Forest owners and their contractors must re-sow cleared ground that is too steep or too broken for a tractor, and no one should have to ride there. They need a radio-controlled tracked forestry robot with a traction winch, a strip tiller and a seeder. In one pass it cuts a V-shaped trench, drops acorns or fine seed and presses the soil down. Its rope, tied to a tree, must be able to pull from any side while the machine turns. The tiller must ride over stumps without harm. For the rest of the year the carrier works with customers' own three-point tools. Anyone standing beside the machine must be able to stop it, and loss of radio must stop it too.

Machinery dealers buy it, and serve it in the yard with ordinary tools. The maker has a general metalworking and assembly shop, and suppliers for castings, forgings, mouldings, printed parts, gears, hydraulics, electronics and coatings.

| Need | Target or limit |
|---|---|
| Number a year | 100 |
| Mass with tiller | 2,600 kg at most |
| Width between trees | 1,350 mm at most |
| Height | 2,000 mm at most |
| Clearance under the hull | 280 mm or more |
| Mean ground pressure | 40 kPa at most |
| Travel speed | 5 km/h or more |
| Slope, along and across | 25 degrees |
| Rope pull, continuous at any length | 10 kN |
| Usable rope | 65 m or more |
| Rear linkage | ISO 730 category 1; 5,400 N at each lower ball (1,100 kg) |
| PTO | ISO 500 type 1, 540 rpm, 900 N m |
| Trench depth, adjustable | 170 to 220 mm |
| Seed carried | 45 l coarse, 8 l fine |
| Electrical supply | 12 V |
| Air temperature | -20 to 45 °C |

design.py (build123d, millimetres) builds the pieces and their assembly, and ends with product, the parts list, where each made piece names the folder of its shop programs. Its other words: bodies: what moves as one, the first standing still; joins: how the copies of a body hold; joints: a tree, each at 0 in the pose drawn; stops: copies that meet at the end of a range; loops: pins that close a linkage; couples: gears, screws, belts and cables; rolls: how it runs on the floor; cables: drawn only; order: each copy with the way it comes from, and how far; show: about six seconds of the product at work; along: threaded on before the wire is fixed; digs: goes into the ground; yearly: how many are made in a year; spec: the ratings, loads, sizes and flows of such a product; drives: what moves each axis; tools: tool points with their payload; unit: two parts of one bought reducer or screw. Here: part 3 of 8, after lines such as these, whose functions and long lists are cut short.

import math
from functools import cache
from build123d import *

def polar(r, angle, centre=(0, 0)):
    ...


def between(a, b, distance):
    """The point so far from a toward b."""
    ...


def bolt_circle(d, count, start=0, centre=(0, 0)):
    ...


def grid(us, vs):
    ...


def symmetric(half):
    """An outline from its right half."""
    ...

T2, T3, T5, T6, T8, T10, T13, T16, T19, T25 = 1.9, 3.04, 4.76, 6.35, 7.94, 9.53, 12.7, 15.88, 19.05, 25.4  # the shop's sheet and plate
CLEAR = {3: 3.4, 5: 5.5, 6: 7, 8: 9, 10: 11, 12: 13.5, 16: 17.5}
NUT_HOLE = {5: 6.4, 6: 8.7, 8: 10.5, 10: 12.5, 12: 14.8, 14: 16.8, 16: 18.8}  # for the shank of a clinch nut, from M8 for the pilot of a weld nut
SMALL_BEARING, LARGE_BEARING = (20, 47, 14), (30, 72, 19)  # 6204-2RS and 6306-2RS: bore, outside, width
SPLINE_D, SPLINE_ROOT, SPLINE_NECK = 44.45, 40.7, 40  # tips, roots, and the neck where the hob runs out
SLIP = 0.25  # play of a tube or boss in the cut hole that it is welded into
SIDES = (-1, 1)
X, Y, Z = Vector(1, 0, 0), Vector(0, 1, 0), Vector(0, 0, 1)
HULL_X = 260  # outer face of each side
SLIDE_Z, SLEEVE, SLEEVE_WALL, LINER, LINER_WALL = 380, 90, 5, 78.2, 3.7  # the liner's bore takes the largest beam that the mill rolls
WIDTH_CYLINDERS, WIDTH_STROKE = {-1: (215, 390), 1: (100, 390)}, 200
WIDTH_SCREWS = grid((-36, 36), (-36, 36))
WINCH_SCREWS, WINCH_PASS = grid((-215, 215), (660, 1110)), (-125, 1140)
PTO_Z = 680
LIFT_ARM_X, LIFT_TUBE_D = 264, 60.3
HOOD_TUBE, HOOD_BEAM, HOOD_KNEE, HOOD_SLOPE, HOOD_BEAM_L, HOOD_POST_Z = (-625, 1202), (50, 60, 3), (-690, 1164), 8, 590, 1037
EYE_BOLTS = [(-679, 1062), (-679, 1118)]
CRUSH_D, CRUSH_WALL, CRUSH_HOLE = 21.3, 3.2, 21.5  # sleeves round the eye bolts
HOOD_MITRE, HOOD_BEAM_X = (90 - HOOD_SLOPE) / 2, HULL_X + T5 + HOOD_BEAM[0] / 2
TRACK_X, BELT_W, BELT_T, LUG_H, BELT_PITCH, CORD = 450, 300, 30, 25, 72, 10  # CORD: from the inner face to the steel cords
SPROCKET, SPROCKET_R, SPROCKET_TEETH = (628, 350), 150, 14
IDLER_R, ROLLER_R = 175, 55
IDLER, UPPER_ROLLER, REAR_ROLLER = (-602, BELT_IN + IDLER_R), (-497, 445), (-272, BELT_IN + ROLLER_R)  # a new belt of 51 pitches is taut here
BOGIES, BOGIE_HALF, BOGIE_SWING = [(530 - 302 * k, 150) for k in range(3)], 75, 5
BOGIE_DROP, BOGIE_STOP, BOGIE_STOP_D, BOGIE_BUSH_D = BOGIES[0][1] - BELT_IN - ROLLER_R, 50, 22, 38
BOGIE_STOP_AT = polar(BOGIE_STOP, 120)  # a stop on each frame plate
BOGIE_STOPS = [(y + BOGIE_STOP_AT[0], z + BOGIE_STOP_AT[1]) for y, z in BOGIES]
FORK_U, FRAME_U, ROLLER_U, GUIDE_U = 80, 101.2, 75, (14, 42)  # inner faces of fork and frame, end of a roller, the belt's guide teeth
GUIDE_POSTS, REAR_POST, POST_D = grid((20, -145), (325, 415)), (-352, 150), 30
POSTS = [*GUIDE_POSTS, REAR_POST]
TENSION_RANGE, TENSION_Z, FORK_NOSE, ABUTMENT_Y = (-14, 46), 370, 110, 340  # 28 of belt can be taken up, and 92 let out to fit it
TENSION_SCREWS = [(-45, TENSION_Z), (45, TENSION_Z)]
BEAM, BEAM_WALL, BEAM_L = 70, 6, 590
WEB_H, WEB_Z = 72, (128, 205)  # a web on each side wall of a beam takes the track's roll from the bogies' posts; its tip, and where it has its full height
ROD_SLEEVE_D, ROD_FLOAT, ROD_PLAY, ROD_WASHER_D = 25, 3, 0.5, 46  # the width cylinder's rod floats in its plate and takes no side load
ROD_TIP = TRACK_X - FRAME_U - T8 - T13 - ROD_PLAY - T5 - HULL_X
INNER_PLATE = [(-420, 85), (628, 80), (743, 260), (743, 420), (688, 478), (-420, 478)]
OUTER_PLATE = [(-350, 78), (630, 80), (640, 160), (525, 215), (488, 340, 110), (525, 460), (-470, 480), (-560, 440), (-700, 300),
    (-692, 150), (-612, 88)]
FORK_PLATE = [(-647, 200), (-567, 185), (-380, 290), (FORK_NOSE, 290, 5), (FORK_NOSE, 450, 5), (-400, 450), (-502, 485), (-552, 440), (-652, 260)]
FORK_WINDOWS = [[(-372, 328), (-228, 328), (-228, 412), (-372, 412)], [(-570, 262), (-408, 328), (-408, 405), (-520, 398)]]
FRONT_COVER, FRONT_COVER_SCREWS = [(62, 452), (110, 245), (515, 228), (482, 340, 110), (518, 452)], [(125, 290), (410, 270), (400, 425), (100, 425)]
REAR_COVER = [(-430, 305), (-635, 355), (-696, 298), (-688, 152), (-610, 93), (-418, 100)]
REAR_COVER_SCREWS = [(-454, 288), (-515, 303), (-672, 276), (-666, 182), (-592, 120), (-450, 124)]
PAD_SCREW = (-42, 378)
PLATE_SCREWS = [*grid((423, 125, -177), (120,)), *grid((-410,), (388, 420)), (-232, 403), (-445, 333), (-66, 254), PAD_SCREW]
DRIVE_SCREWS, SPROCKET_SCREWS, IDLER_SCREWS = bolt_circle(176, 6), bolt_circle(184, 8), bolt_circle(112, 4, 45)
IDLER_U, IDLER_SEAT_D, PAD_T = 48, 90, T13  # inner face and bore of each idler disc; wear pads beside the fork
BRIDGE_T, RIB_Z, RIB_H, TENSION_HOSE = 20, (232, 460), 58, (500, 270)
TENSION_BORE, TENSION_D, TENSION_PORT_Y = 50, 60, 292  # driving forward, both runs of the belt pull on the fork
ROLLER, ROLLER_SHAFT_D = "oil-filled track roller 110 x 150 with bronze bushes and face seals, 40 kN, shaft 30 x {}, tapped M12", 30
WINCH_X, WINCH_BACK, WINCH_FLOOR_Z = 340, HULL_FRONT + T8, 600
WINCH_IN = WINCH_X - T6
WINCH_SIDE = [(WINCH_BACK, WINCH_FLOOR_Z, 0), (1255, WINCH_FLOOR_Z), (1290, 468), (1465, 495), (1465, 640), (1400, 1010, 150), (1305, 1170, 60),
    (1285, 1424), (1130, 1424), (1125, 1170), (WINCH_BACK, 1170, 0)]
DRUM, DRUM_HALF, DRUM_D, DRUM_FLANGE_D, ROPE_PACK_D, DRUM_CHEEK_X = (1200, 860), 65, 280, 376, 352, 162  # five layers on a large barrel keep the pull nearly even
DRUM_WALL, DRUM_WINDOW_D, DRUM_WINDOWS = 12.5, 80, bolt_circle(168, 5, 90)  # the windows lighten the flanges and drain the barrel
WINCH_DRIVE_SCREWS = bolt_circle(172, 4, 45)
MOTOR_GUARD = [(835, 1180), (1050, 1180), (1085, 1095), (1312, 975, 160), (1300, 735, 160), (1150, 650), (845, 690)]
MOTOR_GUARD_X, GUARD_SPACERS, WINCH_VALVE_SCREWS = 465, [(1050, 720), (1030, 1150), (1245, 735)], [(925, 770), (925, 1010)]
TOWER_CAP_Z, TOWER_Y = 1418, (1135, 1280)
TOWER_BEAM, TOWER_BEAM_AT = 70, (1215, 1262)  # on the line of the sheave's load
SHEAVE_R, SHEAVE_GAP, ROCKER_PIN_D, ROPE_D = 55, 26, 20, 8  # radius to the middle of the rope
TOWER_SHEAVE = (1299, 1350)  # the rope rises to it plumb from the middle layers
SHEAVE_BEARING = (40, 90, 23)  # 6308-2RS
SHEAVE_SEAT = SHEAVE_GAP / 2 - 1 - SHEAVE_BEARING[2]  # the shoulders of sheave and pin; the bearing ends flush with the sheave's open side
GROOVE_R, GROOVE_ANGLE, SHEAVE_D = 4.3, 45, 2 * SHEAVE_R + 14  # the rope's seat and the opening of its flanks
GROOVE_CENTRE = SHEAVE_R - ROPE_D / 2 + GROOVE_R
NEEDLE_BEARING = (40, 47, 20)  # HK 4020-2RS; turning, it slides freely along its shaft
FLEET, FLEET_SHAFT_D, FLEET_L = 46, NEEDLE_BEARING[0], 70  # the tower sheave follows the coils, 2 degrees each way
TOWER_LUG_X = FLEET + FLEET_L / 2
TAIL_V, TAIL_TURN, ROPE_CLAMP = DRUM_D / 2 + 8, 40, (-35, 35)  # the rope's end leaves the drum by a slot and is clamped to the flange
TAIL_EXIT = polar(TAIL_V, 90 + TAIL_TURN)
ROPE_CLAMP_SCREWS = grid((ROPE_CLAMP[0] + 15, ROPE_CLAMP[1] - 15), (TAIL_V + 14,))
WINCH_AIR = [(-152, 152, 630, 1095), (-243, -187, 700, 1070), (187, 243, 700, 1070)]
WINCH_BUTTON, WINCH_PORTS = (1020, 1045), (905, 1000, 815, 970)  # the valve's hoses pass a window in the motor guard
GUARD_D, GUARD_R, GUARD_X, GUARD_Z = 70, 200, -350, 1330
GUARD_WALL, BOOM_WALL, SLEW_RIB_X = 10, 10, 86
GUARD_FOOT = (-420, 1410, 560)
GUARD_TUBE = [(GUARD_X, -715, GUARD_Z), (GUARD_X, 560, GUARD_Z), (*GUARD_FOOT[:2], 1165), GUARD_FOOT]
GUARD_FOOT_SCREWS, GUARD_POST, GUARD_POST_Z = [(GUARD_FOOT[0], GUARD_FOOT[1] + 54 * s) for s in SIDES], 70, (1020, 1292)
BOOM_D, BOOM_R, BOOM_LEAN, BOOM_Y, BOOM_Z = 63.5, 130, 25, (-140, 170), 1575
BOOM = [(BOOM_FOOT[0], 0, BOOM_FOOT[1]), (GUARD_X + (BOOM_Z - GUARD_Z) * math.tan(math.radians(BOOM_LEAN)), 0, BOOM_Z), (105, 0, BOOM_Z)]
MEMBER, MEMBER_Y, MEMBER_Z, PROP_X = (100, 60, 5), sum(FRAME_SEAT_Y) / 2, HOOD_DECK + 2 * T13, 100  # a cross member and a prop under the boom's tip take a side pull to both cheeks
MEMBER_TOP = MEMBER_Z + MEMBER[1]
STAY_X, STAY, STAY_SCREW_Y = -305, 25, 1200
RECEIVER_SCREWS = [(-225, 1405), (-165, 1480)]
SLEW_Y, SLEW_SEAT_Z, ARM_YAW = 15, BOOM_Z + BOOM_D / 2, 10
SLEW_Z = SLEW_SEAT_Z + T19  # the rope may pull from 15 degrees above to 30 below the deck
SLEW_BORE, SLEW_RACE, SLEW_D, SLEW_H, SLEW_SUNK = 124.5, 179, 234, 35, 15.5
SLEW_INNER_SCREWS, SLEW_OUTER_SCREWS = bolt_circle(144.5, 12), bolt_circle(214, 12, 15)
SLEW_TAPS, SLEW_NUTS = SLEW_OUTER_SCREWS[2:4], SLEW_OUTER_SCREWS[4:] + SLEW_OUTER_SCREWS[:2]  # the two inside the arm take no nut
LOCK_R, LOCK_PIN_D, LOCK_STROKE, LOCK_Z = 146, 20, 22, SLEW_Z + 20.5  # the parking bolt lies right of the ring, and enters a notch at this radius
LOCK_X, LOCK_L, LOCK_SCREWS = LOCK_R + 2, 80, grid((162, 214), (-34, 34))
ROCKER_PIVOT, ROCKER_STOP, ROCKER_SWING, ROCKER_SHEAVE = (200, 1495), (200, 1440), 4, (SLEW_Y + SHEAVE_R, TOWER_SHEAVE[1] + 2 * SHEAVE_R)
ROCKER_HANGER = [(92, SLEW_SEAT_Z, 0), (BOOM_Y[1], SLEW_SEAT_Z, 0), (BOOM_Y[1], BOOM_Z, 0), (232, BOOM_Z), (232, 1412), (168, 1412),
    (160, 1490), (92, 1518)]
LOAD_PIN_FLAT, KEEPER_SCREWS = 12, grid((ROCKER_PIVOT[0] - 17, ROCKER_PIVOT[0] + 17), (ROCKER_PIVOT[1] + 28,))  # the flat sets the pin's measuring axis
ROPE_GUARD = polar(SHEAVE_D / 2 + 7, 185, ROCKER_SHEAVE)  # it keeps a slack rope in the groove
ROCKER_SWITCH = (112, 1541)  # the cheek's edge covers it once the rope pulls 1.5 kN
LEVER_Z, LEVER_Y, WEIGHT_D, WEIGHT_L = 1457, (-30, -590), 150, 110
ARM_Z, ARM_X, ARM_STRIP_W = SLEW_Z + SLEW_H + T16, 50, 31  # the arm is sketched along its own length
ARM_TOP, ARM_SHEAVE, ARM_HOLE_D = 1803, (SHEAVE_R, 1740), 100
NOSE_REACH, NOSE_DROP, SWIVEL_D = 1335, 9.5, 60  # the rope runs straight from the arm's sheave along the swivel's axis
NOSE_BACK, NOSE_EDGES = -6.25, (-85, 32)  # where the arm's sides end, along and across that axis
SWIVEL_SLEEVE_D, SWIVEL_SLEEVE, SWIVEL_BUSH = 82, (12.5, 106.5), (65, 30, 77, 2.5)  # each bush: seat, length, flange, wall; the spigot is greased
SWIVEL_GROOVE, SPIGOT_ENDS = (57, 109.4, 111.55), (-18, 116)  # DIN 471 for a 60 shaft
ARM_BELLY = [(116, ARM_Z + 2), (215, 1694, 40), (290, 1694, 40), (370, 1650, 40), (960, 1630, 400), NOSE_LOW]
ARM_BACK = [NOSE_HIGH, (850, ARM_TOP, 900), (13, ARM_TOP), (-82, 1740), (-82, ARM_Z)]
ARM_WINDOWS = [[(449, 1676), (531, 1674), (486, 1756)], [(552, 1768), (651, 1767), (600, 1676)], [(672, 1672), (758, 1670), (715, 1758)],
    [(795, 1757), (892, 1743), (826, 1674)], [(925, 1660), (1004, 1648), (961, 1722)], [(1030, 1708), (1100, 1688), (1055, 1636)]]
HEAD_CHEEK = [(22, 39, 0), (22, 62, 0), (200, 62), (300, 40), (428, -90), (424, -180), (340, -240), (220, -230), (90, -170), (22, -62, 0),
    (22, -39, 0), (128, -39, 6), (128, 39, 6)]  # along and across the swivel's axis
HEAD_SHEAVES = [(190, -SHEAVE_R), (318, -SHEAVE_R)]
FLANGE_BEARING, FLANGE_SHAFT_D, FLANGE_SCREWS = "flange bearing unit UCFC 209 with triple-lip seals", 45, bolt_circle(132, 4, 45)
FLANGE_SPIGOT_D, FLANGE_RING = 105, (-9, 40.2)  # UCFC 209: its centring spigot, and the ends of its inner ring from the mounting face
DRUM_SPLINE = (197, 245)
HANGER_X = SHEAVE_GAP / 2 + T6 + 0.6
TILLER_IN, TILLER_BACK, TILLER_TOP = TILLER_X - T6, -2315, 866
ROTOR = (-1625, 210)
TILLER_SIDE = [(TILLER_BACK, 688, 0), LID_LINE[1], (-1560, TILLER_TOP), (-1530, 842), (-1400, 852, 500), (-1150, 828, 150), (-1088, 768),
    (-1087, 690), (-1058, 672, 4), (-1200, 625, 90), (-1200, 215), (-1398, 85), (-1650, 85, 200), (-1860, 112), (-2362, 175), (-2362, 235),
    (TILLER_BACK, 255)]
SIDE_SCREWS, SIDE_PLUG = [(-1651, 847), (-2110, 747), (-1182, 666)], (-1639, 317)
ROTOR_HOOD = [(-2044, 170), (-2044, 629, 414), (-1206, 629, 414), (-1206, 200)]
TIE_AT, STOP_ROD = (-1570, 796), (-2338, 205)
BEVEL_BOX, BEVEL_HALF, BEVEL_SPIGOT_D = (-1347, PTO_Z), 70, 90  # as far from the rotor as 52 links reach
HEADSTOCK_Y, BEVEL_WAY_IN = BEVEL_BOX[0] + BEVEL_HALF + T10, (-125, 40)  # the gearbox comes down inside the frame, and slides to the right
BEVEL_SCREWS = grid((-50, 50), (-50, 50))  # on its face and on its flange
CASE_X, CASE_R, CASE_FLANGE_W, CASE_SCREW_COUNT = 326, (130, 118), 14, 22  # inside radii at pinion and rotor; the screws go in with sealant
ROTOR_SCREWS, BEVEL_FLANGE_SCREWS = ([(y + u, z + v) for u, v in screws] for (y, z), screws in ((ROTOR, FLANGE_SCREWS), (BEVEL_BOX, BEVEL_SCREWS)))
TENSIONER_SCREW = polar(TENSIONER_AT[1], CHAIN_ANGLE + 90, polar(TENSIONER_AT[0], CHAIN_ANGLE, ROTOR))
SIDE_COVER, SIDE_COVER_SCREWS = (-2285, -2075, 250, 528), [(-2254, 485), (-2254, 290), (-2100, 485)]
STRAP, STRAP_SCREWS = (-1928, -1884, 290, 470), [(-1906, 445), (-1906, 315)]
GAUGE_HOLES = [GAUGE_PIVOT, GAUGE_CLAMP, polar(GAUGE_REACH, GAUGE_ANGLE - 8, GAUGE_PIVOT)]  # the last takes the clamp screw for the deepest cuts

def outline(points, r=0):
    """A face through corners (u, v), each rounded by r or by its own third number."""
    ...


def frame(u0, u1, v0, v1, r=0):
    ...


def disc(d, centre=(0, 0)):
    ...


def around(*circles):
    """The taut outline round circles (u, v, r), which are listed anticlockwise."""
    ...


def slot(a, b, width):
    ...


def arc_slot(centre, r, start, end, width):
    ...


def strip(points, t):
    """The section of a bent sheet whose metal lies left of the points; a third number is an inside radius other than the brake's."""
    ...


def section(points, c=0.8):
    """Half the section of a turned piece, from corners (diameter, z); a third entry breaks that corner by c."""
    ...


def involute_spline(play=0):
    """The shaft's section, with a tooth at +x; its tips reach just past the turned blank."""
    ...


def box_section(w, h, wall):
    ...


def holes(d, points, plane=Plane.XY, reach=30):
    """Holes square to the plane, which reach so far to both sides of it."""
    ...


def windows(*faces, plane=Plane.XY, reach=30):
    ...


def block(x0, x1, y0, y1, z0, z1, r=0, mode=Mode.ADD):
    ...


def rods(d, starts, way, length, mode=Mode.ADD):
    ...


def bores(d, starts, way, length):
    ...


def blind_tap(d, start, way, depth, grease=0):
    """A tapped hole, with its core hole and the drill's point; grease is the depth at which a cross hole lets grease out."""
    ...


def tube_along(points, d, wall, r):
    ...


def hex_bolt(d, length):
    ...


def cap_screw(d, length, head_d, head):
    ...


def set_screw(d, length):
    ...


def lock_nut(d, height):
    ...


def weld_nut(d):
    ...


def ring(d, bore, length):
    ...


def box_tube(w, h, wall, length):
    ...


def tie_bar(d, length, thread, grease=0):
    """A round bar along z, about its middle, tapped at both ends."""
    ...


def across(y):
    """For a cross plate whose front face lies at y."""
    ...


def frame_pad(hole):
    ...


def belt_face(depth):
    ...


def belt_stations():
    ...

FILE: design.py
def make_rubber_track():
    root, tip = CORD - BELT_T + 6, CORD - BELT_T - LUG_H
    def lug(s):
        cuts = [Pos(shift, 0, s * u) * outline([(-half - 6, root), (half + 6, root), (half, tip + low), (-half, tip + low)])
            for u, shift, half, low in ((16, 16, 14, 0), (80, 0, 14, 0), (BELT_W / 2 - 1, -4, 15, 5))]
        return Solid.make_loft([cut.outer_wire() for cut in cuts], ruled=True)
    lugs = {s: lug(s) for s in SIDES}
    tooth = Solid.extrude(outline([(-15, CORD - 5), (15, CORD - 5), (7, CORD + 22), (-7, CORD + 22)]), Z * (GUIDE_U[1] - GUIDE_U[0]))
    pocket = Solid.make_box(40, 42, 26, Plane(origin=(-20, -26, -13)))
    with BuildPart() as part:
        extrude(belt_face(BELT_T) - belt_face(0), BELT_W / 2, both=True)
        add([place * lugs[SIDES[k % 2]] for k, place in enumerate(belt_stations())] + [place * Pos(0, 0, u) * tooth for place in belt_stations()[1::2]
            for u in (GUIDE_U[0], -GUIDE_U[1])])
        add([place * pocket for place in belt_stations()[::2]], mode=Mode.SUBTRACT)
        block(-1000, 1000, -10, 0, -BELT_W, BELT_W, mode=Mode.SUBTRACT)  # the tread lies flat on the ground
    return part.part


def make_track_inner_plate():
    with BuildPart() as part:
        extrude(outline(INNER_PLATE, 30), T8)
        holes(140.5, [SPROCKET])
        holes(CLEAR[12], [(SPROCKET[0] + u, SPROCKET[1] + v) for u, v in DRIVE_SCREWS])
        holes(20 + SLIP, POSTS + BOGIES)
        holes(BOGIE_STOP_D + SLIP, BOGIE_STOPS)
        holes(ROD_WASHER_D + 2 * ROD_FLOAT + 2, WIDTH_CYLINDERS.values())
        holes(CLEAR[12], [REAR_ROLLER])
        holes(40, [TENSION_HOSE])
    return part.part

def make_track_rib():
    """Two of them carry the belt's pull on the overhung sprocket back to the abutment."""
    with BuildPart() as part:
        extrude(outline([(0, -345), (RIB_H, -345, 6), (RIB_H, 560, 60), (15, 670, 8), (0, 670)]), T8 / 2, both=True)
    return part.part


def make_rod_plate():
    with BuildPart() as part:
        extrude(frame(-50, 50, RIB_Z[0] + T8 + 0.2, RIB_Z[1] - 0.2, 4), T13)
        holes(ROD_SLEEVE_D + 2 * ROD_FLOAT, [(0, WIDTH_CYLINDERS[1][1])])
    return part.part


def make_slide_beam():
    return box_tube(BEAM, BEAM, BEAM_WALL, BEAM_L)


def make_beam_web():
    """It reaches up to the upper rib, and is notched over the lower one."""
    (tip, knee), low, high, top = WEB_Z, RIB_Z[0] - 0.1, RIB_Z[0] + T8 + 0.1, RIB_Z[1] - 0.1
    with BuildPart() as part:
        extrude(outline([(0, tip), (16, tip, 4), (WEB_H, knee, 20), (WEB_H, SLIDE_Z + BEAM / 2, 20), (RIB_H - 8, top), (0, top), (0, high), (RIB_H + 0.1, high),
            (RIB_H + 0.1, low), (0, low)]), T6 / 2, both=True)
    return part.part


def track_post(grease=0):
    with BuildPart() as part:
        revolve(section([(0, -5), (20, -5, "c"), (20, 0), (POST_D, 0), (POST_D, 2 * FRAME_U, "c"), (0, 2 * FRAME_U)]))
        blind_tap(12, (0, 0, 2 * FRAME_U), -Z, 27, grease)
    return part.part


def make_frame_post():
    return track_post()


def make_bogie_post():
    return track_post(grease=90)


def make_bogie_stop():
    with BuildPart() as part:
        extrude(disc(BOGIE_STOP_D), 30)
    return part.part


def make_outer_bogie_stop():
    return make_bogie_stop()


def make_tension_abutment():
    with BuildPart() as part:
        z, tab = TENSION_Z, FRAME_U + T6 - 0.5
        extrude(outline([(-FRAME_U, z - 85), (FRAME_U, z - 85), (FRAME_U, z - 25), (tab, z - 25), (tab, z + 25), (FRAME_U, z + 25), (FRAME_U, z + 85),
            (-FRAME_U, z + 85)]), T13 / 2, both=True)
        holes(CLEAR[12], TENSION_SCREWS)
    return part.part


def make_track_outer_plate():
    with BuildPart() as part:
        extrude(outline(OUTER_PLATE, 20), T6)
        holes(CLEAR[12], POSTS + BOGIES)
        holes(BOGIE_STOP_D + SLIP, BOGIE_STOPS)
        holes(CLEAR[12], [REAR_ROLLER])
        holes(8, FRONT_COVER_SCREWS + REAR_COVER_SCREWS + PLATE_SCREWS)
        holes(56, [(-184, 262)])
        windows(arc_slot((-400, 130), 150, 55, 92, 14), slot((-505, 400), (-505, 345), 44))
        windows(frame(ABUTMENT_Y - 0.3, ABUTMENT_Y + T13 + 0.3, TENSION_Z - 25.4, TENSION_Z + 25.4), frame(150, 310, 290, 420, 20),
            frame(-640, -480, 150, 275, 30))  # behind the covers
    return part.part


def collar_head(*top):
    revolve(section([(0, -30), (12, -30), (12, 0), (26, 0), (26, 14), (18, 14), (18, 26), *top]))
    extrude(Pos(0, 0, 14) * outline(bolt_circle(24, 6)), 10)


def make_post_bolt():
    with BuildPart() as part:
        collar_head((8, 28), (8, 34), (0, 34))
        holes(3, [(0, 0)])
    return part.part


def make_collar_bolt():
    with BuildPart() as part:
        collar_head((12, 33), (0, 34))
    return part.part


def track_cover(corners, screws):
    with BuildPart() as part:
        extrude(outline(corners, 12), T5)
        holes(CLEAR[8], screws)
    return part.part


def make_tensioner_cover():
    return track_cover(FRONT_COVER, FRONT_COVER_SCREWS)


def make_idler_cover():
    return track_cover(REAR_COVER, REAR_COVER_SCREWS)


def make_travel_motor():
    with BuildPart() as part:
        revolve(section([(0, -150), (140, -150, "c"), (140, -FRAME_U), (204, -FRAME_U), (204, -81), (100, -81), (100, -40), (120, -40), (120, -10),
            (100, -10), (100, 40), (0, 40)], 4))
        holes(12, DRIVE_SCREWS, Plane.XY.offset(-90), 12)
    return part.part


def make_travel_hub():
    with BuildPart() as part:
        revolve(section([(100.2, -80), (160, -80), (160, -30), (204, -30), (204, -T13 / 2), (160, -T13 / 2), (160, 95, "c"), (90, 95), (80, 112),
            (0, 112), (0, 41), (100.2, 41), (100.2, -9.8), (120.2, -9.8), (120.2, -40.2), (100.2, -40.2)], 5))
        holes(10, SPROCKET_SCREWS)
    return part.part


def make_sprocket():
    tooth = outline([(SPROCKET_R - 4, -15), (SPROCKET_R + 24, -6.5, 4), (SPROCKET_R + 24, 6.5, 4), (SPROCKET_R - 4, 15)])
    with BuildPart() as part:
        extrude(disc(2 * SPROCKET_R) + [Rot(0, 0, 360 * k / SPROCKET_TEETH) * tooth for k in range(SPROCKET_TEETH)], T13 / 2, both=True)
        holes(160.4, [(0, 0)])
        holes(CLEAR[10], SPROCKET_SCREWS)
    return part.part


def make_sprocket_screw():
    return cap_screw(10, 35, 16, 10)


def bearing_bore(half, size=SMALL_BEARING):
    """Corners of a bore that seats a ball bearing at each end, N7."""
    seat, d, land = half - size[2], size[1] - 0.02, size[1] - 7
    return [(d, half, "c"), (d, seat), (land, seat), (land, -seat), (d, -seat), (d, -half, "c")]


def axle(fork, hub_half, size=SMALL_BEARING, thread=10):
    """Seats k6. It ends short of the fork, so that its screws clamp spacer and inner ring against the shoulder."""
    half, seat, d, land = fork - 0.3, hub_half - size[2], size[0] + 0.01, round(1.25 * size[0])
    with BuildPart() as part:
        revolve(section([(0, -half), (d, -half, "c"), (d, -seat), (land, -seat), (land, seat), (d, seat), (d, half, "c"), (0, half)]))
        for s in SIDES:
            blind_tap(thread, (0, 0, s * half), -s * Z, thread + 12)
    return part.part


@cache
def roller_shell():
    d, waist, bore = 2 * ROLLER_R, GUIDE_U[1] + 4, ROLLER_SHAFT_D + 0.2
    half = [(62, waist), (d, waist), (d, ROLLER_U, "c"), (88, ROLLER_U), (88, 60), (bore, 60), (bore, 10.2), (40.2, 10.2)]
    with BuildPart() as part:
        revolve(section([*half, *[(d, -z, *c) for d, z, *c in half[::-1]]]))
    return part.part


def roller_shaft(end):
    """With its thrust collar, and the two caps that hold the face seals."""
    d = ROLLER_SHAFT_D
    half = [(40, 10), (d, 10), (d, 60.2), (66, 60.2), (66, 72, "c"), (d, 72), (d, end, "c"), (12, end), (12, end - 22), (0, end - 22)]
    with BuildPart() as part:
        revolve(section([*half, *[(d, -z, *c) for d, z, *c in half[::-1]]]))
    return part.part


def make_track_roller():
    return roller_shell()


def make_rear_roller():
    return roller_shell()


def make_roller_axle():
    return roller_shaft(FORK_U)


def make_rear_roller_axle():
    return roller_shaft(FRAME_U)


def make_idler_axle():
    return axle(FORK_U, ROLLER_U, LARGE_BEARING, 16)


def make_idler_spacer():
    return ring(42, LARGE_BEARING[0] + 0.15, FORK_U - ROLLER_U)


def bearing_ring(size, outer):
    """The row of balls is a plain band on the inner ring."""
    seat, width, play, split = size[outer], size[2], 0.04 * outer, round(size[0] + 0.32 * (size[1] - size[0]), 1)
    land, row, low, high = split + 2 * play, split + 8 + 2 * play, 4 - play, width - 4 + play
    with BuildPart() as part:
        revolve(section([(seat, 0), (land, 0), (land, low), (row, low), (row, high), (land, high), (land, width), (seat, width)]))
    return part.part


def make_bearing_inner_ring():
    return bearing_ring(SMALL_BEARING, False)


def make_bearing_outer_ring():
    return bearing_ring(SMALL_BEARING, True)


def make_large_bearing_inner_ring():
    return bearing_ring(LARGE_BEARING, False)


def make_large_bearing_outer_ring():
    return bearing_ring(LARGE_BEARING, True)


def make_large_axle_screw():
    return hex_bolt(16, 30)


def make_bogie_plate():
    with BuildPart() as part:
        extrude(around((-BOGIE_HALF, -BOGIE_DROP, 26), (BOGIE_HALF, -BOGIE_DROP, 26), (*BOGIE_STOP_AT, 28)), T8)
        holes(CLEAR[12], [(-BOGIE_HALF, -BOGIE_DROP), (BOGIE_HALF, -BOGIE_DROP)])
        holes(BOGIE_BUSH_D + 0.3, [(0, 0)])
        holes(round(BOGIE_STOP_D + 2 * BOGIE_STOP * math.sin(math.radians(BOGIE_SWING)), 1), [BOGIE_STOP_AT])
    return part.part


def make_bogie_bush():
    d, end, shoulder = BOGIE_BUSH_D, FRAME_U - 0.6, FORK_U - 0.2
    half = [(d, shoulder - 10), (d + 8, shoulder - 10), (d + 8, shoulder), (d, shoulder), (d, end, "c"), (POST_D + 0.3, end, "c")]
    with BuildPart() as part:
        revolve(section([*half, *[(d, -z, *c) for d, z, *c in half[::-1]]]))
    return part.part


def make_fork_plate():
    with BuildPart() as part:
        extrude(outline(FORK_PLATE, 20), T8)
        holes(CLEAR[16], [IDLER])
        holes(CLEAR[12], [UPPER_ROLLER])
        windows(*[outline(corners, 15) for corners in FORK_WINDOWS])
        windows(*[slot((y - TENSION_RANGE[1] + 0.3, z), (y - TENSION_RANGE[0] - 0.3, z), POST_D + 0.6) for y, z in GUIDE_POSTS])
    return part.part


def make_fork_bridge():
    with BuildPart() as part:
        extrude(frame(-FORK_U, FORK_U, TENSION_Z - 70, TENSION_Z + 70), BRIDGE_T)
        holes(CLEAR[12], [(0, TENSION_Z)])
    return part.part


def make_wear_pad():
    with BuildPart() as part:
        extrude(frame(-180, 55, 290, 450, 20), PAD_T)
        holes(POST_D + 0.6, GUIDE_POSTS)
        holes(14, [PAD_SCREW])
    return part.part


def make_idler_hub():
    with BuildPart() as part:
        half = [(IDLER_SEAT_D, 22), (134, 22), (134, IDLER_U, "c"), (IDLER_SEAT_D, IDLER_U), (IDLER_SEAT_D, ROLLER_U, "c")]
        revolve(section([*[(d, -z, *c) for d, z, *c in half[::-1]], *half, *bearing_bore(ROLLER_U, LARGE_BEARING)]))
        for s in SIDES:
            for p in IDLER_SCREWS:
                blind_tap(8, (*p, s * IDLER_U), -s * Z, 16)
    return part.part


def make_idler_disc():
    with BuildPart() as part:
        extrude(disc(2 * IDLER_R), T13)
        holes(IDLER_SEAT_D + 0.3, [(0, 0)])
        holes(CLEAR[8], IDLER_SCREWS)
        holes(88, bolt_circle(228, 6))
    return part.part


def make_idler_screw():
    return hex_bolt(8, 25)


def make_tension_cylinder_barrel():
    with BuildPart() as part:
        revolve(section([(0, 0), (TENSION_D, 0), (TENSION_D, 150), (25.2, 150), (25.2, 120), (TENSION_BORE, 120), (TENSION_BORE, 30), (0, 30)]))
        extrude(slot((-45, 0), (45, 0), 40), 18)
        holes(12, [(x, 0) for x, z in TENSION_SCREWS])
    return part.part


def make_tension_cylinder_rod():
    d, piston, tip = TENSION_BORE - 0.2, 30 + TENSION_RANGE[1], ABUTMENT_Y - FORK_NOSE + 8
    with BuildPart() as part:
        revolve(section([(0, piston), (d, piston), (d, piston + 30), (25, piston + 30), (25, tip), (12, tip), (12, tip - 24), (0, tip - 24)]))
    return part.part


def make_fork_screw():
    return hex_bolt(12, 40)


def make_tension_screw():
    return hex_bolt(12, 30)


def make_width_cylinder_barrel():
    with BuildPart() as part:
        revolve(section([(0, -70 - WIDTH_STROKE), (60, -70 - WIDTH_STROKE), (60, 14), (30.2, 14), (30.2, -20), (50, -20), (50, -50 - WIDTH_STROKE),
            (0, -50 - WIDTH_STROKE)]))
        extrude(frame(-50, 50, -50, 50, 12) - disc(40), 14)
        holes(CLEAR[10], WIDTH_SCREWS)
    return part.part


def make_width_cylinder_rod():
    piston, tip = -50 - WIDTH_STROKE, ROD_TIP
    with BuildPart() as part:
        revolve(section([(0, piston), (49.8, piston), (49.8, piston + 30), (30, piston + 30), (30, tip), (16, tip), (16, tip - 32), (0, tip - 32)]))
    return part.part


def make_width_cylinder_screw():
    return hex_bolt(10, 35)


def make_width_rod_screw():
    return hex_bolt(16, 50)


def make_rod_washer():
    return ring(ROD_WASHER_D, 17, T5)


def make_rod_sleeve():
    return ring(ROD_SLEEVE_D, 17, T13 + ROD_PLAY)


# ---- Traction winch


def make_winch_back_plate():
    with BuildPart() as part:
        extrude(frame(-WINCH_X - 8, WINCH_X + 8, WINCH_FLOOR_Z - 8, 1178, 8), T8)
        windows(*[frame(*window, 20) for window in WINCH_AIR])
        holes(CLEAR[16], WINCH_SCREWS)
        holes(60, [WINCH_PASS])
    return part.part


def make_winch_side():
    with BuildPart() as part:
        extrude(outline(WINCH_SIDE, 20), T6)
        holes(215, [DRUM])
        holes(70, [(1085, 1122)])  # hose way
        holes(CLEAR[12], GUARD_SPACERS)
    return part.part


def make_winch_floor():
    with BuildPart() as part:
        extrude(frame(-WINCH_IN, WINCH_IN, WINCH_BACK, 1420), T6)
        windows(*[frame(x0, x1, 1060, 1360, 30) for x0, x1 in ((-300, -205), (-130, 130), (205, 300))])
    return part.part


def make_drum_cheek():
    y, z = DRUM
    with BuildPart() as part:
        extrude(outline([(WINCH_BACK, WINCH_FLOOR_Z + T6), (1400, WINCH_FLOOR_Z + T6), (1400, z - 26, 15), (y - 26, z - 26, 25), (y - 26, z + 26, 25),
            (1340, z + 26, 15), (1290, 1010, 40), (WINCH_BACK, 1060)]), T13)
        windows(frame(1055, 1350, 645, 735, 30))
        holes(FLANGE_SPIGOT_D + 0.3, [DRUM])
        holes(12, [(y + u, z + v) for u, v in WINCH_DRIVE_SCREWS])
        holes(14, [(y + u, z + v) for u, v in FLANGE_SCREWS])
    return part.part


def make_tower_cap():
    with BuildPart() as part:
        extrude(frame(-WINCH_IN, WINCH_IN, *TOWER_Y), T10)
        holes(CLEAR[12], [(STAY_X, STAY_SCREW_Y)])
    return part.part


def make_tower_beam():
    return box_tube(TOWER_BEAM, TOWER_BEAM, 4, 2 * WINCH_IN)


def make_tower_lug():
    (y, z), (front, top) = TOWER_SHEAVE, (p + TOWER_BEAM / 2 for p in TOWER_BEAM_AT)
    with BuildPart() as part:
        extrude(outline([(front - 60, TOWER_CAP_Z), (front - 60, top), (front, top), (front, top - 60), (y + 40, z - 25, 25), (y + 40, z + 28, 20),
            (TOWER_Y[1] - 8, TOWER_CAP_Z)]), T10)
        holes(FLEET_SHAFT_D + 0.4, [TOWER_SHEAVE])
    return part.part


def make_fleet_shaft():
    return tie_bar(FLEET_SHAFT_D, 2 * (TOWER_LUG_X + T10), 12)


def fleet_sheave_blank():
    half, (shaft, bore, width), hub = FLEET_L / 2, NEEDLE_BEARING, 64
    inside = [(bore, half, "c"), (bore, half - width - 1), (shaft + 2, half - width - 1)]
    with BuildPart() as part:
        revolve(section([(hub, -half, "c"), (hub, 1 - SHEAVE_GAP / 2), *sheave_rim(), (hub, SHEAVE_GAP / 2 - 1), (hub, half, "c"), *inside,
            *[(d, -z, *c) for d, z, *c in inside[::-1]]]))
    return part.part


def make_fleet_sheave():
    return grooved(fleet_sheave_blank())


def make_fleet_bearing():
    """Cup, needles and seals are one ring."""
    bore, outside, width = NEEDLE_BEARING
    return ring(outside + 0.05, bore + 0.06, width)


def make_outrigger():
    x, y, z = GUARD_FOOT
    with BuildPart() as part:
        extrude(outline([(-WINCH_X, y - 110), (-WINCH_X, y + 50), (x + 30, y + 76, 15), (x - 45, y + 76, 20), (x - 45, y - 76, 20)]), T13)
        holes(12, GUARD_FOOT_SCREWS)
    return part.part


def make_winch_screw():
    return hex_bolt(16, 30)


def make_drum_barrel():
    return ring(DRUM_D, DRUM_D - 2 * DRUM_WALL, 2 * DRUM_HALF)


def make_drum_flange():
    with BuildPart() as part:
        extrude(disc(DRUM_FLANGE_D), T10)
        holes(50 + SLIP, [(0, 0)])
        holes(DRUM_WINDOW_D, DRUM_WINDOWS)
        windows(slot(polar(-40, TAIL_TURN, TAIL_EXIT), TAIL_EXIT, 12))
        holes(10, ROPE_CLAMP_SCREWS)
    return part.part


def make_rope_clamp():
    with BuildPart() as part:
        block(*ROPE_CLAMP, TAIL_V - 10, TAIL_V + 28, 0, 15)
        block(*ROPE_CLAMP, TAIL_V - ROPE_D / 2, TAIL_V + ROPE_D / 2, 0, ROPE_D, mode=Mode.SUBTRACT)
        holes(CLEAR[10], ROPE_CLAMP_SCREWS)
    return part.part


def splined_end(start, end):
    """Corners of a journal that ends in a neck and the blank of a spline."""
    return [(FLANGE_SHAFT_D - 0.02, start - 12), (SPLINE_NECK, start - 12), (SPLINE_NECK, start), (SPLINE_D, start), (SPLINE_D, end, "c"), (0, end)]


def hobbed(blank, start, end):
    with BuildPart() as part:
        add(blank)
        extrude(Pos(0, 0, start) * (disc(SPLINE_D + 2) - involute_spline()), end - start, mode=Mode.SUBTRACT)
    return part.part


def splined_bore(z0, z1):
    extrude(Pos(0, 0, z0) * involute_spline(0.06), z1 - z0, mode=Mode.SUBTRACT)


def drum_shaft_blank():
    j, body = FLANGE_SHAFT_D - 0.02, DRUM_CHEEK_X + T13 + FLANGE_RING[0] - 0.2
    with BuildPart() as part:
        revolve(section([(0, -225), (j, -225, "c"), (j, -body), (50, -body, "c"), (50, body, "c"), (j, body), *splined_end(*DRUM_SPLINE)]))
    return part.part


def make_drum_shaft():
    return hobbed(drum_shaft_blank(), *DRUM_SPLINE)


def make_rope_pack():
    return ring(ROPE_PACK_D, DRUM_D, 2 * DRUM_HALF - 2)


def make_winch_motor():
    with BuildPart() as part:
        revolve(section([(80.2, 0), (200, 0), (200, 14), (140, 14), (140, 150), (110, 160), (110, 265, "c"), (0, 265), (0, 92), (80.2, 92),
            (80.2, 60.2), (100.2, 60.2), (100.2, 29.8), (80.2, 29.8)], 6))
        holes(CLEAR[12], WINCH_DRIVE_SCREWS)
    return part.part


def make_winch_output():
    with BuildPart() as part:
        revolve(section([(0, 2), (80, 2), (80, 30), (100, 30), (100, 60), (80, 60), (80, 90), (0, 90)]))
        bores(FLANGE_SHAFT_D + 0.02, [(0, 0, 2)], Z, 20)
        splined_bore(22, 74)
    return part.part


def make_winch_motor_screw():
    return hex_bolt(12, 30)


def make_flange_bearing_housing():
    with BuildPart() as part:
        revolve(section([(60.2, -12), (FLANGE_SPIGOT_D, -12, "c"), (FLANGE_SPIGOT_D, 0), (160, 0), (160, 14, "c"), (98, 14), (92, 26), (60.2, 26),
            (60.2, 17.2), (76.2, 17.2), (76.2, 2.8), (60.2, 2.8)], 1.5))
        holes(16, FLANGE_SCREWS)
    return part.part


def make_flange_bearing_insert():
    back, front = FLANGE_RING
    with BuildPart() as part:
        revolve(section([(FLANGE_SHAFT_D, back), (60, back), (60, 3), (76, 3), (76, 17), (60, 17), (60, front), (FLANGE_SHAFT_D, front)]))
        bores(6, [(0, 30, 35)], -Y, 10)
    return part.part


def make_bearing_set_screw():
    return set_screw(6, 8)


def make_flange_bearing_screw():
    return hex_bolt(14, 35)


def make_guard_spacer():
    return tie_bar(30, MOTOR_GUARD_X - WINCH_X, 12)


def make_motor_guard():
    with BuildPart() as part:
        extrude(outline(MOTOR_GUARD, 25), T6)
        holes(CLEAR[12], GUARD_SPACERS)
        holes(6, WINCH_VALVE_SCREWS)
        holes(70, [(1150, 910)])
        holes(20, [WINCH_BUTTON])
        windows(frame(*WINCH_PORTS, 10))
    return part.part


def make_winch_valve():
    with BuildPart() as part:
        block(895, 955, 755, 1025, -8, 0)
        block(880, 1010, 795, 985, -48, 0, 5)
        rods(36, [(1005, 830, -26), (1005, 950, -26)], X, 60)  # coils
        rods(24, [(915, 840, -48), (975, 900, -48), (915, 950, -48)], -Z, 18)
        holes(CLEAR[6], WINCH_VALVE_SCREWS)
    return part.part


def make_winch_valve_screw():
    return hex_bolt(6, 16)


def sheave_rim():
    return [(SHEAVE_D, 1 - SHEAVE_GAP / 2, "c"), (SHEAVE_D, SHEAVE_GAP / 2 - 1, "c")]


def grooved(blank):
    """Cuts the rope's groove: a round seat between open flanks."""
    half = math.radians(GROOVE_ANGLE / 2)
    apex, top = GROOVE_CENTRE - GROOVE_R / math.sin(half), SHEAVE_D / 2 + 1
    with BuildPart() as part:
        add(blank)
        revolve(Plane.XZ * outline([(apex, 0, GROOVE_R), *[(top, s * (top - apex) * math.tan(half)) for s in SIDES]]), mode=Mode.SUBTRACT)
    return part.part


def sheave_blank():
    half, d = SHEAVE_GAP / 2 - 1, SHEAVE_BEARING[1] - 0.02
    with BuildPart() as part:
        revolve(section([(d - 9, -half), *sheave_rim(), (d, half, "c"), (d, SHEAVE_SEAT), (d - 9, SHEAVE_SEAT)]))
    return part.part


def make_sheave():
    return grooved(sheave_blank())


def make_sheave_pin():
    half, d = SHEAVE_GAP / 2, SHEAVE_BEARING[0] + 0.01
    with BuildPart() as part:
        revolve(section([(12.5, -half, "c"), (49, -half, "c"), (49, SHEAVE_SEAT), (d, SHEAVE_SEAT), (d, half, "c"), (12.5, half, "c")], 0.5))
    return part.part


def make_sheave_bearing_inner_ring():
    return bearing_ring(SHEAVE_BEARING, False)


def make_sheave_bearing_outer_ring():
    return bearing_ring(SHEAVE_BEARING, True)


def make_rocker_pin():
    with BuildPart() as part:
        revolve(section([(12.5, -HANGER_X, "c"), (ROCKER_PIN_D, -HANGER_X, "c"), (ROCKER_PIN_D, HANGER_X, "c"), (12.5, HANGER_X, "c")], 0.5))
    return part.part


def make_load_pin():
    grip = 2 * (HANGER_X + T6) + 0.2
    with BuildPart() as part:
        revolve(section([(0, -grip - 24), (16, -grip - 24, "c"), (16, -grip), (ROCKER_PIN_D, -grip), (ROCKER_PIN_D, 0), (34, 0), (34, 24, "c"), (12, 24),
            (12, 36), (0, 36)], 1))
        block(-20, 20, -20, -LOAD_PIN_FLAT, 0, 24, mode=Mode.SUBTRACT)
    return part.part


def make_load_pin_nut():
    return lock_nut(16, 19.6)


def make_load_pin_keeper():
    (y, z), top = ROCKER_PIVOT, KEEPER_SCREWS[0][1] + 11
    with BuildPart() as part:
        extrude(frame(y - 28, y + 28, z + LOAD_PIN_FLAT + 0.1, top, 3), T5)
        holes(CLEAR[6], KEEPER_SCREWS)
    return part.part


def make_sheave_screw():
    return hex_bolt(12, 55)


def make_rocker_screw():
    return hex_bolt(12, 70)


def make_sheave_nut():
    return lock_nut(12, 14.4)


# ---- Guard frame and rope arm


def make_guard_tube():
    with BuildPart() as part:
        tube_along(GUARD_TUBE, GUARD_D, GUARD_WALL, GUARD_R)
    return part.part


def make_guard_foot():
    with BuildPart() as part:
        extrude(slot(*[(GUARD_FOOT[0], GUARD_FOOT[1] + 30 * s) for s in SIDES], 92), T8)
        holes(CLEAR[12], GUARD_FOOT_SCREWS)
        holes(12, [GUARD_FOOT[:2]])  # drain
    return part.part


def make_guard_bracket():
    return frame_pad(CLEAR[12])


def make_cross_member():
    return box_tube(*MEMBER, HULL_X - GUARD_X - GUARD_D / 2)


def make_guard_saddle():
    """It joins a side wall of the cross member to the guard tube."""
    with BuildPart() as part:
        extrude(frame(GUARD_X + 12, -HULL_X - 4, GUARD_Z - 30, MEMBER_TOP, 4), T8)
        holes(GUARD_D + 0.1, [(GUARD_X, GUARD_Z)])
    return part.part


def make_guard_end_plate():
    with BuildPart() as part:
        extrude(outline([(GUARD_X - 30, GUARD_POST_Z[0], 10), (GUARD_X + 30, GUARD_POST_Z[0], 10), (GUARD_X + 33, 1210),
            (GUARD_X + 43, GUARD_Z + 44, 40), (GUARD_X - 43, GUARD_Z + 44, 40), (GUARD_X - 33, 1210)]), T10)
    return part.part


def make_guard_post():
    with BuildPart() as part:
        extrude(Pos(-HOOD_BEAM_X - HOOD_BEAM[0] / 2 - GUARD_POST / 2, GUARD_TUBE[0][1] + GUARD_POST / 2, GUARD_POST_Z[0]) * box_section(GUARD_POST,
            GUARD_POST, 4), GUARD_POST_Z[1] - GUARD_POST_Z[0])
        holes(CRUSH_HOLE, EYE_BOLTS, Plane.YZ.offset(GUARD_X), GUARD_POST)
    return part.part


def make_guard_post_sleeve():
    return ring(CRUSH_D, CRUSH_D - 2 * CRUSH_WALL, GUARD_POST)


def make_eye_bolt():
    with BuildPart() as part:
        revolve(section([(0, -145), (12, -145), (12, 0), (30, 0), (26, 12), (0, 12)]))
        with Locations(Pos(0, 0, 30) * Rot(90, 0, 0)):
            Torus(21, 6)
    return part.part


def make_boom_pad():
    with BuildPart() as part:
        extrude(slot((BOOM_Y[0], 0), (BOOM_Y[1], 0), BOOM_D + 20), T8)
    return part.part


def make_boom_tube():
    with BuildPart() as part:
        tube_along(BOOM, BOOM_D, BOOM_WALL, BOOM_R)
    return part.part


def make_boom_prop():
    with BuildPart() as part:
        extrude(box_section(MEMBER[1], MEMBER[0], MEMBER[2]), SLEW_SEAT_Z - MEMBER_TOP)
        bores(5, [(0, 0, 15)], X, MEMBER[1])  # vent and drain
    return part.part


def make_tube_cap():
    with BuildPart() as part:
        extrude(disc(LIFT_TUBE_D - 2), T3)
        holes(5, [(0, 0)])  # vent for welding
    return part.part


def make_stay():
    start = BOOM_Y[1] + BOOM_D / 2
    with BuildPart() as part:
        extrude(across(start) * Pos(STAY_X, TOWER_CAP_Z + T10 + STAY / 2) * frame(-STAY / 2, STAY / 2, -STAY / 2, STAY / 2),
            start - STAY_SCREW_Y - 40)
        holes(CLEAR[12], [(STAY_X, STAY_SCREW_Y)], Plane.XY.offset(TOWER_CAP_Z), 50)
    return part.part


def make_stay_screw():
    return hex_bolt(12, 50)


def make_stay_nut():
    return lock_nut(12, 14.4)


def make_receiver_plate():
    with BuildPart() as part:
        extrude(frame(-315, -145, 1388, 1500, 8), T3)
        holes(CLEAR[6], RECEIVER_SCREWS)
    return part.part

def make_radio_receiver():
    with BuildPart() as part:
        extrude(frame(-305, -140, 1385, 1503, 8), 75)
        rods(18, [(-200, 1385, 35)], -Y, 16)  # keyed plug
        bores(6, [(*p, 0) for p in RECEIVER_SCREWS], Z, 12)
    return part.part


def make_slewing_plate():
    """A lobe reaches forward over the prop, and a tongue to the right carries the lock."""
    back, front, lobe, tip = BOOM_Y[0] - SLEW_Y - 12, BOOM_Y[1] - SLEW_Y + 12, MEMBER_Y + MEMBER[0] / 2 + 8 - SLEW_Y, LOCK_X + LOCK_L + 2
    with BuildPart() as part:
        extrude(outline([(-100, back), (100, back), (100, -60), (tip, -50), (tip, 50), (PROP_X + 38, 60), (PROP_X + 38, lobe), (PROP_X - 42, lobe), (-20, front),
            (-100, front)], 12), T19)
        holes(60, [(0, 0)])
        holes(CLEAR[10], SLEW_INNER_SCREWS)
        holes(10, LOCK_SCREWS)
    return part.part


def make_slewing_rib():
    with BuildPart() as part:
        extrude(frame(BOOM_Y[0] + 22, BOOM_Y[1] - 22, BOOM_Z - 28, SLEW_SEAT_Z), T13)
        holes(BOOM_D + SLIP, grid(BOOM_Y, (BOOM_Z,)))
    return part.part


def slewing_race(play):
    """The row of rollers is a plain ridge on the inner ring."""
    return [(SLEW_RACE + play, SLEW_H / 2 - 6), (SLEW_RACE + 10 + play, SLEW_H / 2), (SLEW_RACE + play, SLEW_H / 2 + 6)]


def make_slewing_inner_ring():
    with BuildPart() as part:
        revolve(section([(SLEW_BORE, 0), (SLEW_RACE, 0), *slewing_race(0), (SLEW_RACE, SLEW_H - 5), (SLEW_BORE, SLEW_H - 5)]))
        bores(10, [(*p, 0) for p in SLEW_INNER_SCREWS], Z, 24)
    return part.part


def make_slewing_outer_ring():
    with BuildPart() as part:
        revolve(section([(SLEW_RACE + 0.2, 5), (SLEW_D, 5), (SLEW_D, SLEW_H), (SLEW_RACE + 0.2, SLEW_H), *slewing_race(0.2)[::-1]]))
        bores(CLEAR[10], [(*p, 0) for p in SLEW_OUTER_SCREWS], Z, SLEW_H)
        bores(17.5, [(*p, 0) for p in SLEW_OUTER_SCREWS], Z, SLEW_SUNK)
    return part.part


def make_slewing_screw():
    return cap_screw(10, 35, 16, 10)


def make_slewing_bolt():
    return cap_screw(10, 50, 16, 10)


def make_slewing_nut():
    return lock_nut(10, 11.4)


def lock_sector():
    return disc(2 * LOCK_R) & outline([(0, 0), *[polar(2 * LOCK_R, 20 * s - ARM_YAW) for s in SIDES]])


def make_lock_plate():
    half = LOCK_PIN_D / 2 + 0.4
    with BuildPart() as part:
        extrude(lock_sector() - disc(SLEW_D + 4), T25)
        windows(Rot(0, 0, -ARM_YAW) * frame(LOCK_X - LOCK_STROKE - 1, LOCK_X, -half, half))
    return part.part


def make_arm_lock_body():
    seat = SLEW_Z - LOCK_Z
    with BuildPart() as part:
        block(-20, 20, seat, 20, 0, LOCK_L)
        block(-46, 46, seat, seat + 8, 0, LOCK_L)
        bores(LOCK_PIN_D + 0.1, [(0, 0, 0)], Z, LOCK_L)
        bores(LOCK_PIN_D + 6.2, [(0, 0, 30)], Z, LOCK_STROKE + 8)
        bores(CLEAR[10], [(y, seat, x - LOCK_X) for x, y in LOCK_SCREWS], Y, 8)
    return part.part


def make_arm_lock_pin():
    d, knob = LOCK_PIN_D, LOCK_L + 0.5
    with BuildPart() as part:
        revolve(section([(0, -LOCK_STROKE), (d, -LOCK_STROKE, "c"), (d, 30), (d + 6, 30), (d + 6, 38), (d, 38), (d, knob), (24, knob), (24, knob + 12),
            (34, knob + 15), (34, knob + 26, "c"), (0, knob + 26)], 2))
    return part.part


def make_rocker_hanger():
    with BuildPart() as part:
        extrude(outline(ROCKER_HANGER, 15), T6)
        windows(slot((BOOM_Y[1], BOOM_Z), (BOOM_Y[1], SLEW_Z + BOOM_D), BOOM_D + SLIP))
        holes(ROCKER_PIN_D + 0.3, [ROCKER_PIVOT])
        holes(CLEAR[12], [ROCKER_STOP])
        holes(18, [ROCKER_SWITCH])
        holes(6, KEEPER_SCREWS)
    return part.part


def make_rocker_switch():
    with BuildPart() as part:
        revolve(section([(0, -6), (18, -6), (18, 30), (12, 30), (12, 42), (0, 42)]))
        extrude(outline(bolt_circle(27.7, 6)), 8)
    return part.part


def make_rocker_cheek():
    reach = math.dist(ROCKER_PIVOT, ROCKER_STOP)
    with BuildPart() as part:
        extrude(around((LEVER_Y[0] - 90, LEVER_Z, 28), (*ROCKER_SHEAVE, 68), (*ROCKER_STOP, 30), (*ROCKER_PIVOT, 30),
            (ROCKER_SHEAVE[0] + 20, ROCKER_SHEAVE[1] + 10, 66)), T6)
        holes(CLEAR[12], [ROCKER_SHEAVE])
        holes(CLEAR[6], [ROPE_GUARD])
        holes(ROCKER_PIN_D + 0.4, [ROCKER_PIVOT])
        windows(arc_slot(ROCKER_PIVOT, reach, 270.2, 269.8 + ROCKER_SWING, ROCKER_PIN_D + 0.4))
    return part.part


def make_rope_guard():
    return ring(10, 6.4, SHEAVE_GAP)


def make_rope_guard_screw():
    return hex_bolt(6, 50)


def make_rope_guard_nut():
    return lock_nut(6, 7.2)


def make_rocker_lever():
    with BuildPart() as part:
        extrude(frame(-SHEAVE_GAP / 2, SHEAVE_GAP / 2, -20, 20), LEVER_Y[0] - LEVER_Y[1])
    return part.part


def make_rocker_weight():
    with BuildPart() as part:
        revolve(section([(0, 0), (WEIGHT_D, 0, "c"), (WEIGHT_D, WEIGHT_L, "c"), (0, WEIGHT_L)], 4))
    return part.part


def make_weight_plate():
    with BuildPart() as part:
        extrude(outline(symmetric([(42, -45), (30, 45)]), 6), T5)
        windows(slot((-6, 18), (6, 18), 20))
    return part.part


def make_arm_base():
    with BuildPart() as part:
        extrude(disc(SLEW_D + 8) + lock_sector(), T16)
        holes(30, [(0, 0)])
        holes(10, SLEW_TAPS)
        holes(CLEAR[10], SLEW_NUTS)
    return part.part


def make_arm_side():
    with BuildPart() as part:
        extrude(outline([(ARM_BELLY[0][0] - 10, ARM_Z), *ARM_BELLY, *ARM_BACK]), T5)
        windows(*[outline(corners, 5) for corners in ARM_WINDOWS])
        holes(ARM_HOLE_D, [ARM_SHEAVE])
    return part.part


def make_arm_belly():
    with BuildPart() as part:
        extrude(Plane.YZ * strip([between(*ARM_BELLY[:-3:-1], 9), *ARM_BELLY[-2:0:-1], between(*ARM_BELLY[:2], 16)], T5), ARM_X + 14, both=True)
    return part.part


def make_arm_back_strip():
    with BuildPart() as part:
        extrude(strip([between(*ARM_BACK[:2], 8), *ARM_BACK[1:]], T3), ARM_STRIP_W)
    return part.part


def make_arm_sheave_lug():
    """It ties base, belly and back strip together, and so bridges the round hole in the arm's side; a notch keeps its seam off the base's threads"""
    heel, toe = (between(*ARM_BELLY[:2], distance) for distance in (22, 95))
    with BuildPart() as part:
        extrude(outline([(-70, ARM_Z), (90, ARM_Z), (94, ARM_Z + 12, 8), (128, ARM_Z + 12, 8), heel, toe, (toe[0], ARM_TOP - T3), (22, ARM_TOP - T3),
            (-70, 1735)]), T6)
        holes(CLEAR[12], [ARM_SHEAVE])
    return part.part


def make_nose_plate():
    with BuildPart() as part:
        extrude(frame(-ARM_X - 6, ARM_X + 6, -NOSE_EDGES[1] - 16, 6 - NOSE_EDGES[0], 8), T16)
        holes(SWIVEL_D + SLIP, [(0, 0)])
    return part.part


def swivel_spigot_blank():
    (back, front), d = SPIGOT_ENDS, SWIVEL_D - 0.03
    with BuildPart() as part:
        revolve(section([(22, back, "c"), (d, back, "c"), (d, front, "c"), (22, front, "c")], 1.5))
    return part.part


def make_swivel_spigot():
    d, z0, z1 = SWIVEL_GROOVE
    with BuildPart() as part:
        add(swivel_spigot_blank())
        revolve(section([(d, z0), (SWIVEL_D, z0), (SWIVEL_D, z1), (d, z1)]), mode=Mode.SUBTRACT)
    return part.part


def make_head_plate():
    with BuildPart() as part:
        extrude(frame(-54, 54, -68, 68, 8), T10)
        holes(SWIVEL_SLEEVE_D + SLIP, [(0, 0)])
    return part.part


def make_swivel_sleeve():
    (back, front), bore = SWIVEL_SLEEVE, SWIVEL_BUSH[0]
    with BuildPart() as part:
        revolve(section([(bore, back, "c"), (SWIVEL_SLEEVE_D, back, "c"), (SWIVEL_SLEEVE_D, front, "c"), (bore, front, "c")]))
    return part.part


def make_swivel_bush():
    (seat, length, flange, wall), bore = SWIVEL_BUSH, SWIVEL_D + 0.04
    with BuildPart() as part:
        revolve(section([(bore, wall - length), (seat + 0.04, wall - length), (seat + 0.04, 0), (flange, 0), (flange, wall), (bore, wall)]))
    return part.part


def make_swivel_circlip():
    d = SWIVEL_GROOVE[0]
    with BuildPart() as part:
        extrude(disc(d + 11, (0, 1)) - disc(d) - frame(-3, 3, -d, 0), 2)
    return part.part


def make_head_cheek():
    with BuildPart() as part:
        extrude(outline(HEAD_CHEEK, 25), T6)
        holes(CLEAR[12], HEAD_SHEAVES)
        windows(outline([(160, -32), (240, -32), (235, 35), (170, 35)], 10))
    return part.part


def make_rope_hook():
    with BuildPart() as part:
        revolve(section([(0, 0), (14, 0), (24, -12), (24, -40), (16, -46), (16, -62), (0, -62)]))
        with Locations(Pos(0, 0, -84) * Rot(90, 0, 0)):
            Torus(24, 9)
    return part.part


# ---- Strip tiller


def tiller_side(s):
    with BuildPart() as part:
        extrude(outline(TILLER_SIDE, 12), T6)
        if s > 0:  # the right side is the back of the chain case
            extrude(disc(2 * (CASE_R[1] + T5 + T6), ROTOR), T6)
            holes(BEVEL_SPIGOT_D + 0.3, [BEVEL_BOX])
            holes(CLEAR[12], BEVEL_FLANGE_SCREWS)
            holes(CLEAR[10], [TENSIONER_SCREW])
        else:
            holes(6, STRAP_SCREWS)
            holes(10, [SIDE_PLUG])
        holes(FLANGE_SPIGOT_D + 0.3, [ROTOR])
        holes(NUT_HOLE[14], ROTOR_SCREWS)
        holes(CLEAR[12], [TIE_AT, STOP_ROD, *GAUGE_HOLES])
        holes(6, SIDE_COVER_SCREWS + SIDE_SCREWS)
        windows(frame(-2230, -2120, 300, 455, 20))  # hand hole to the seed wheels
    return part.part


def make_left_tiller_side():
    return tiller_side(-1)


def make_right_tiller_side():
    return tiller_side(1)


def make_bearing_nut():
    return weld_nut(14)


def make_rotor_hood():
    with BuildPart() as part:
        extrude(Plane.YZ * strip(ROTOR_HOOD, T5), TILLER_IN, both=True)
    return part.part


def make_headstock():
    x, z = BEVEL_WAY_IN
    with BuildPart() as part:
        extrude(frame(-TILLER_IN, TILLER_IN, 500, 830), T10)
        windows(outline([(26, PTO_Z - 26), (26, PTO_Z + 26), (x + 26, PTO_Z + 26, 6), (x + 26, PTO_Z + z + 26), (x - 26, PTO_Z + z + 26),
            (x - 26, PTO_Z - 26)], 15))
        holes(CLEAR[12], [(u, PTO_Z + v) for u, v in BEVEL_SCREWS])
    return part.part


def make_headstock_rib():
    with BuildPart() as part:
        extrude(frame(-TILLER_IN, TILLER_IN, -45, 0), T8)
    return part.part
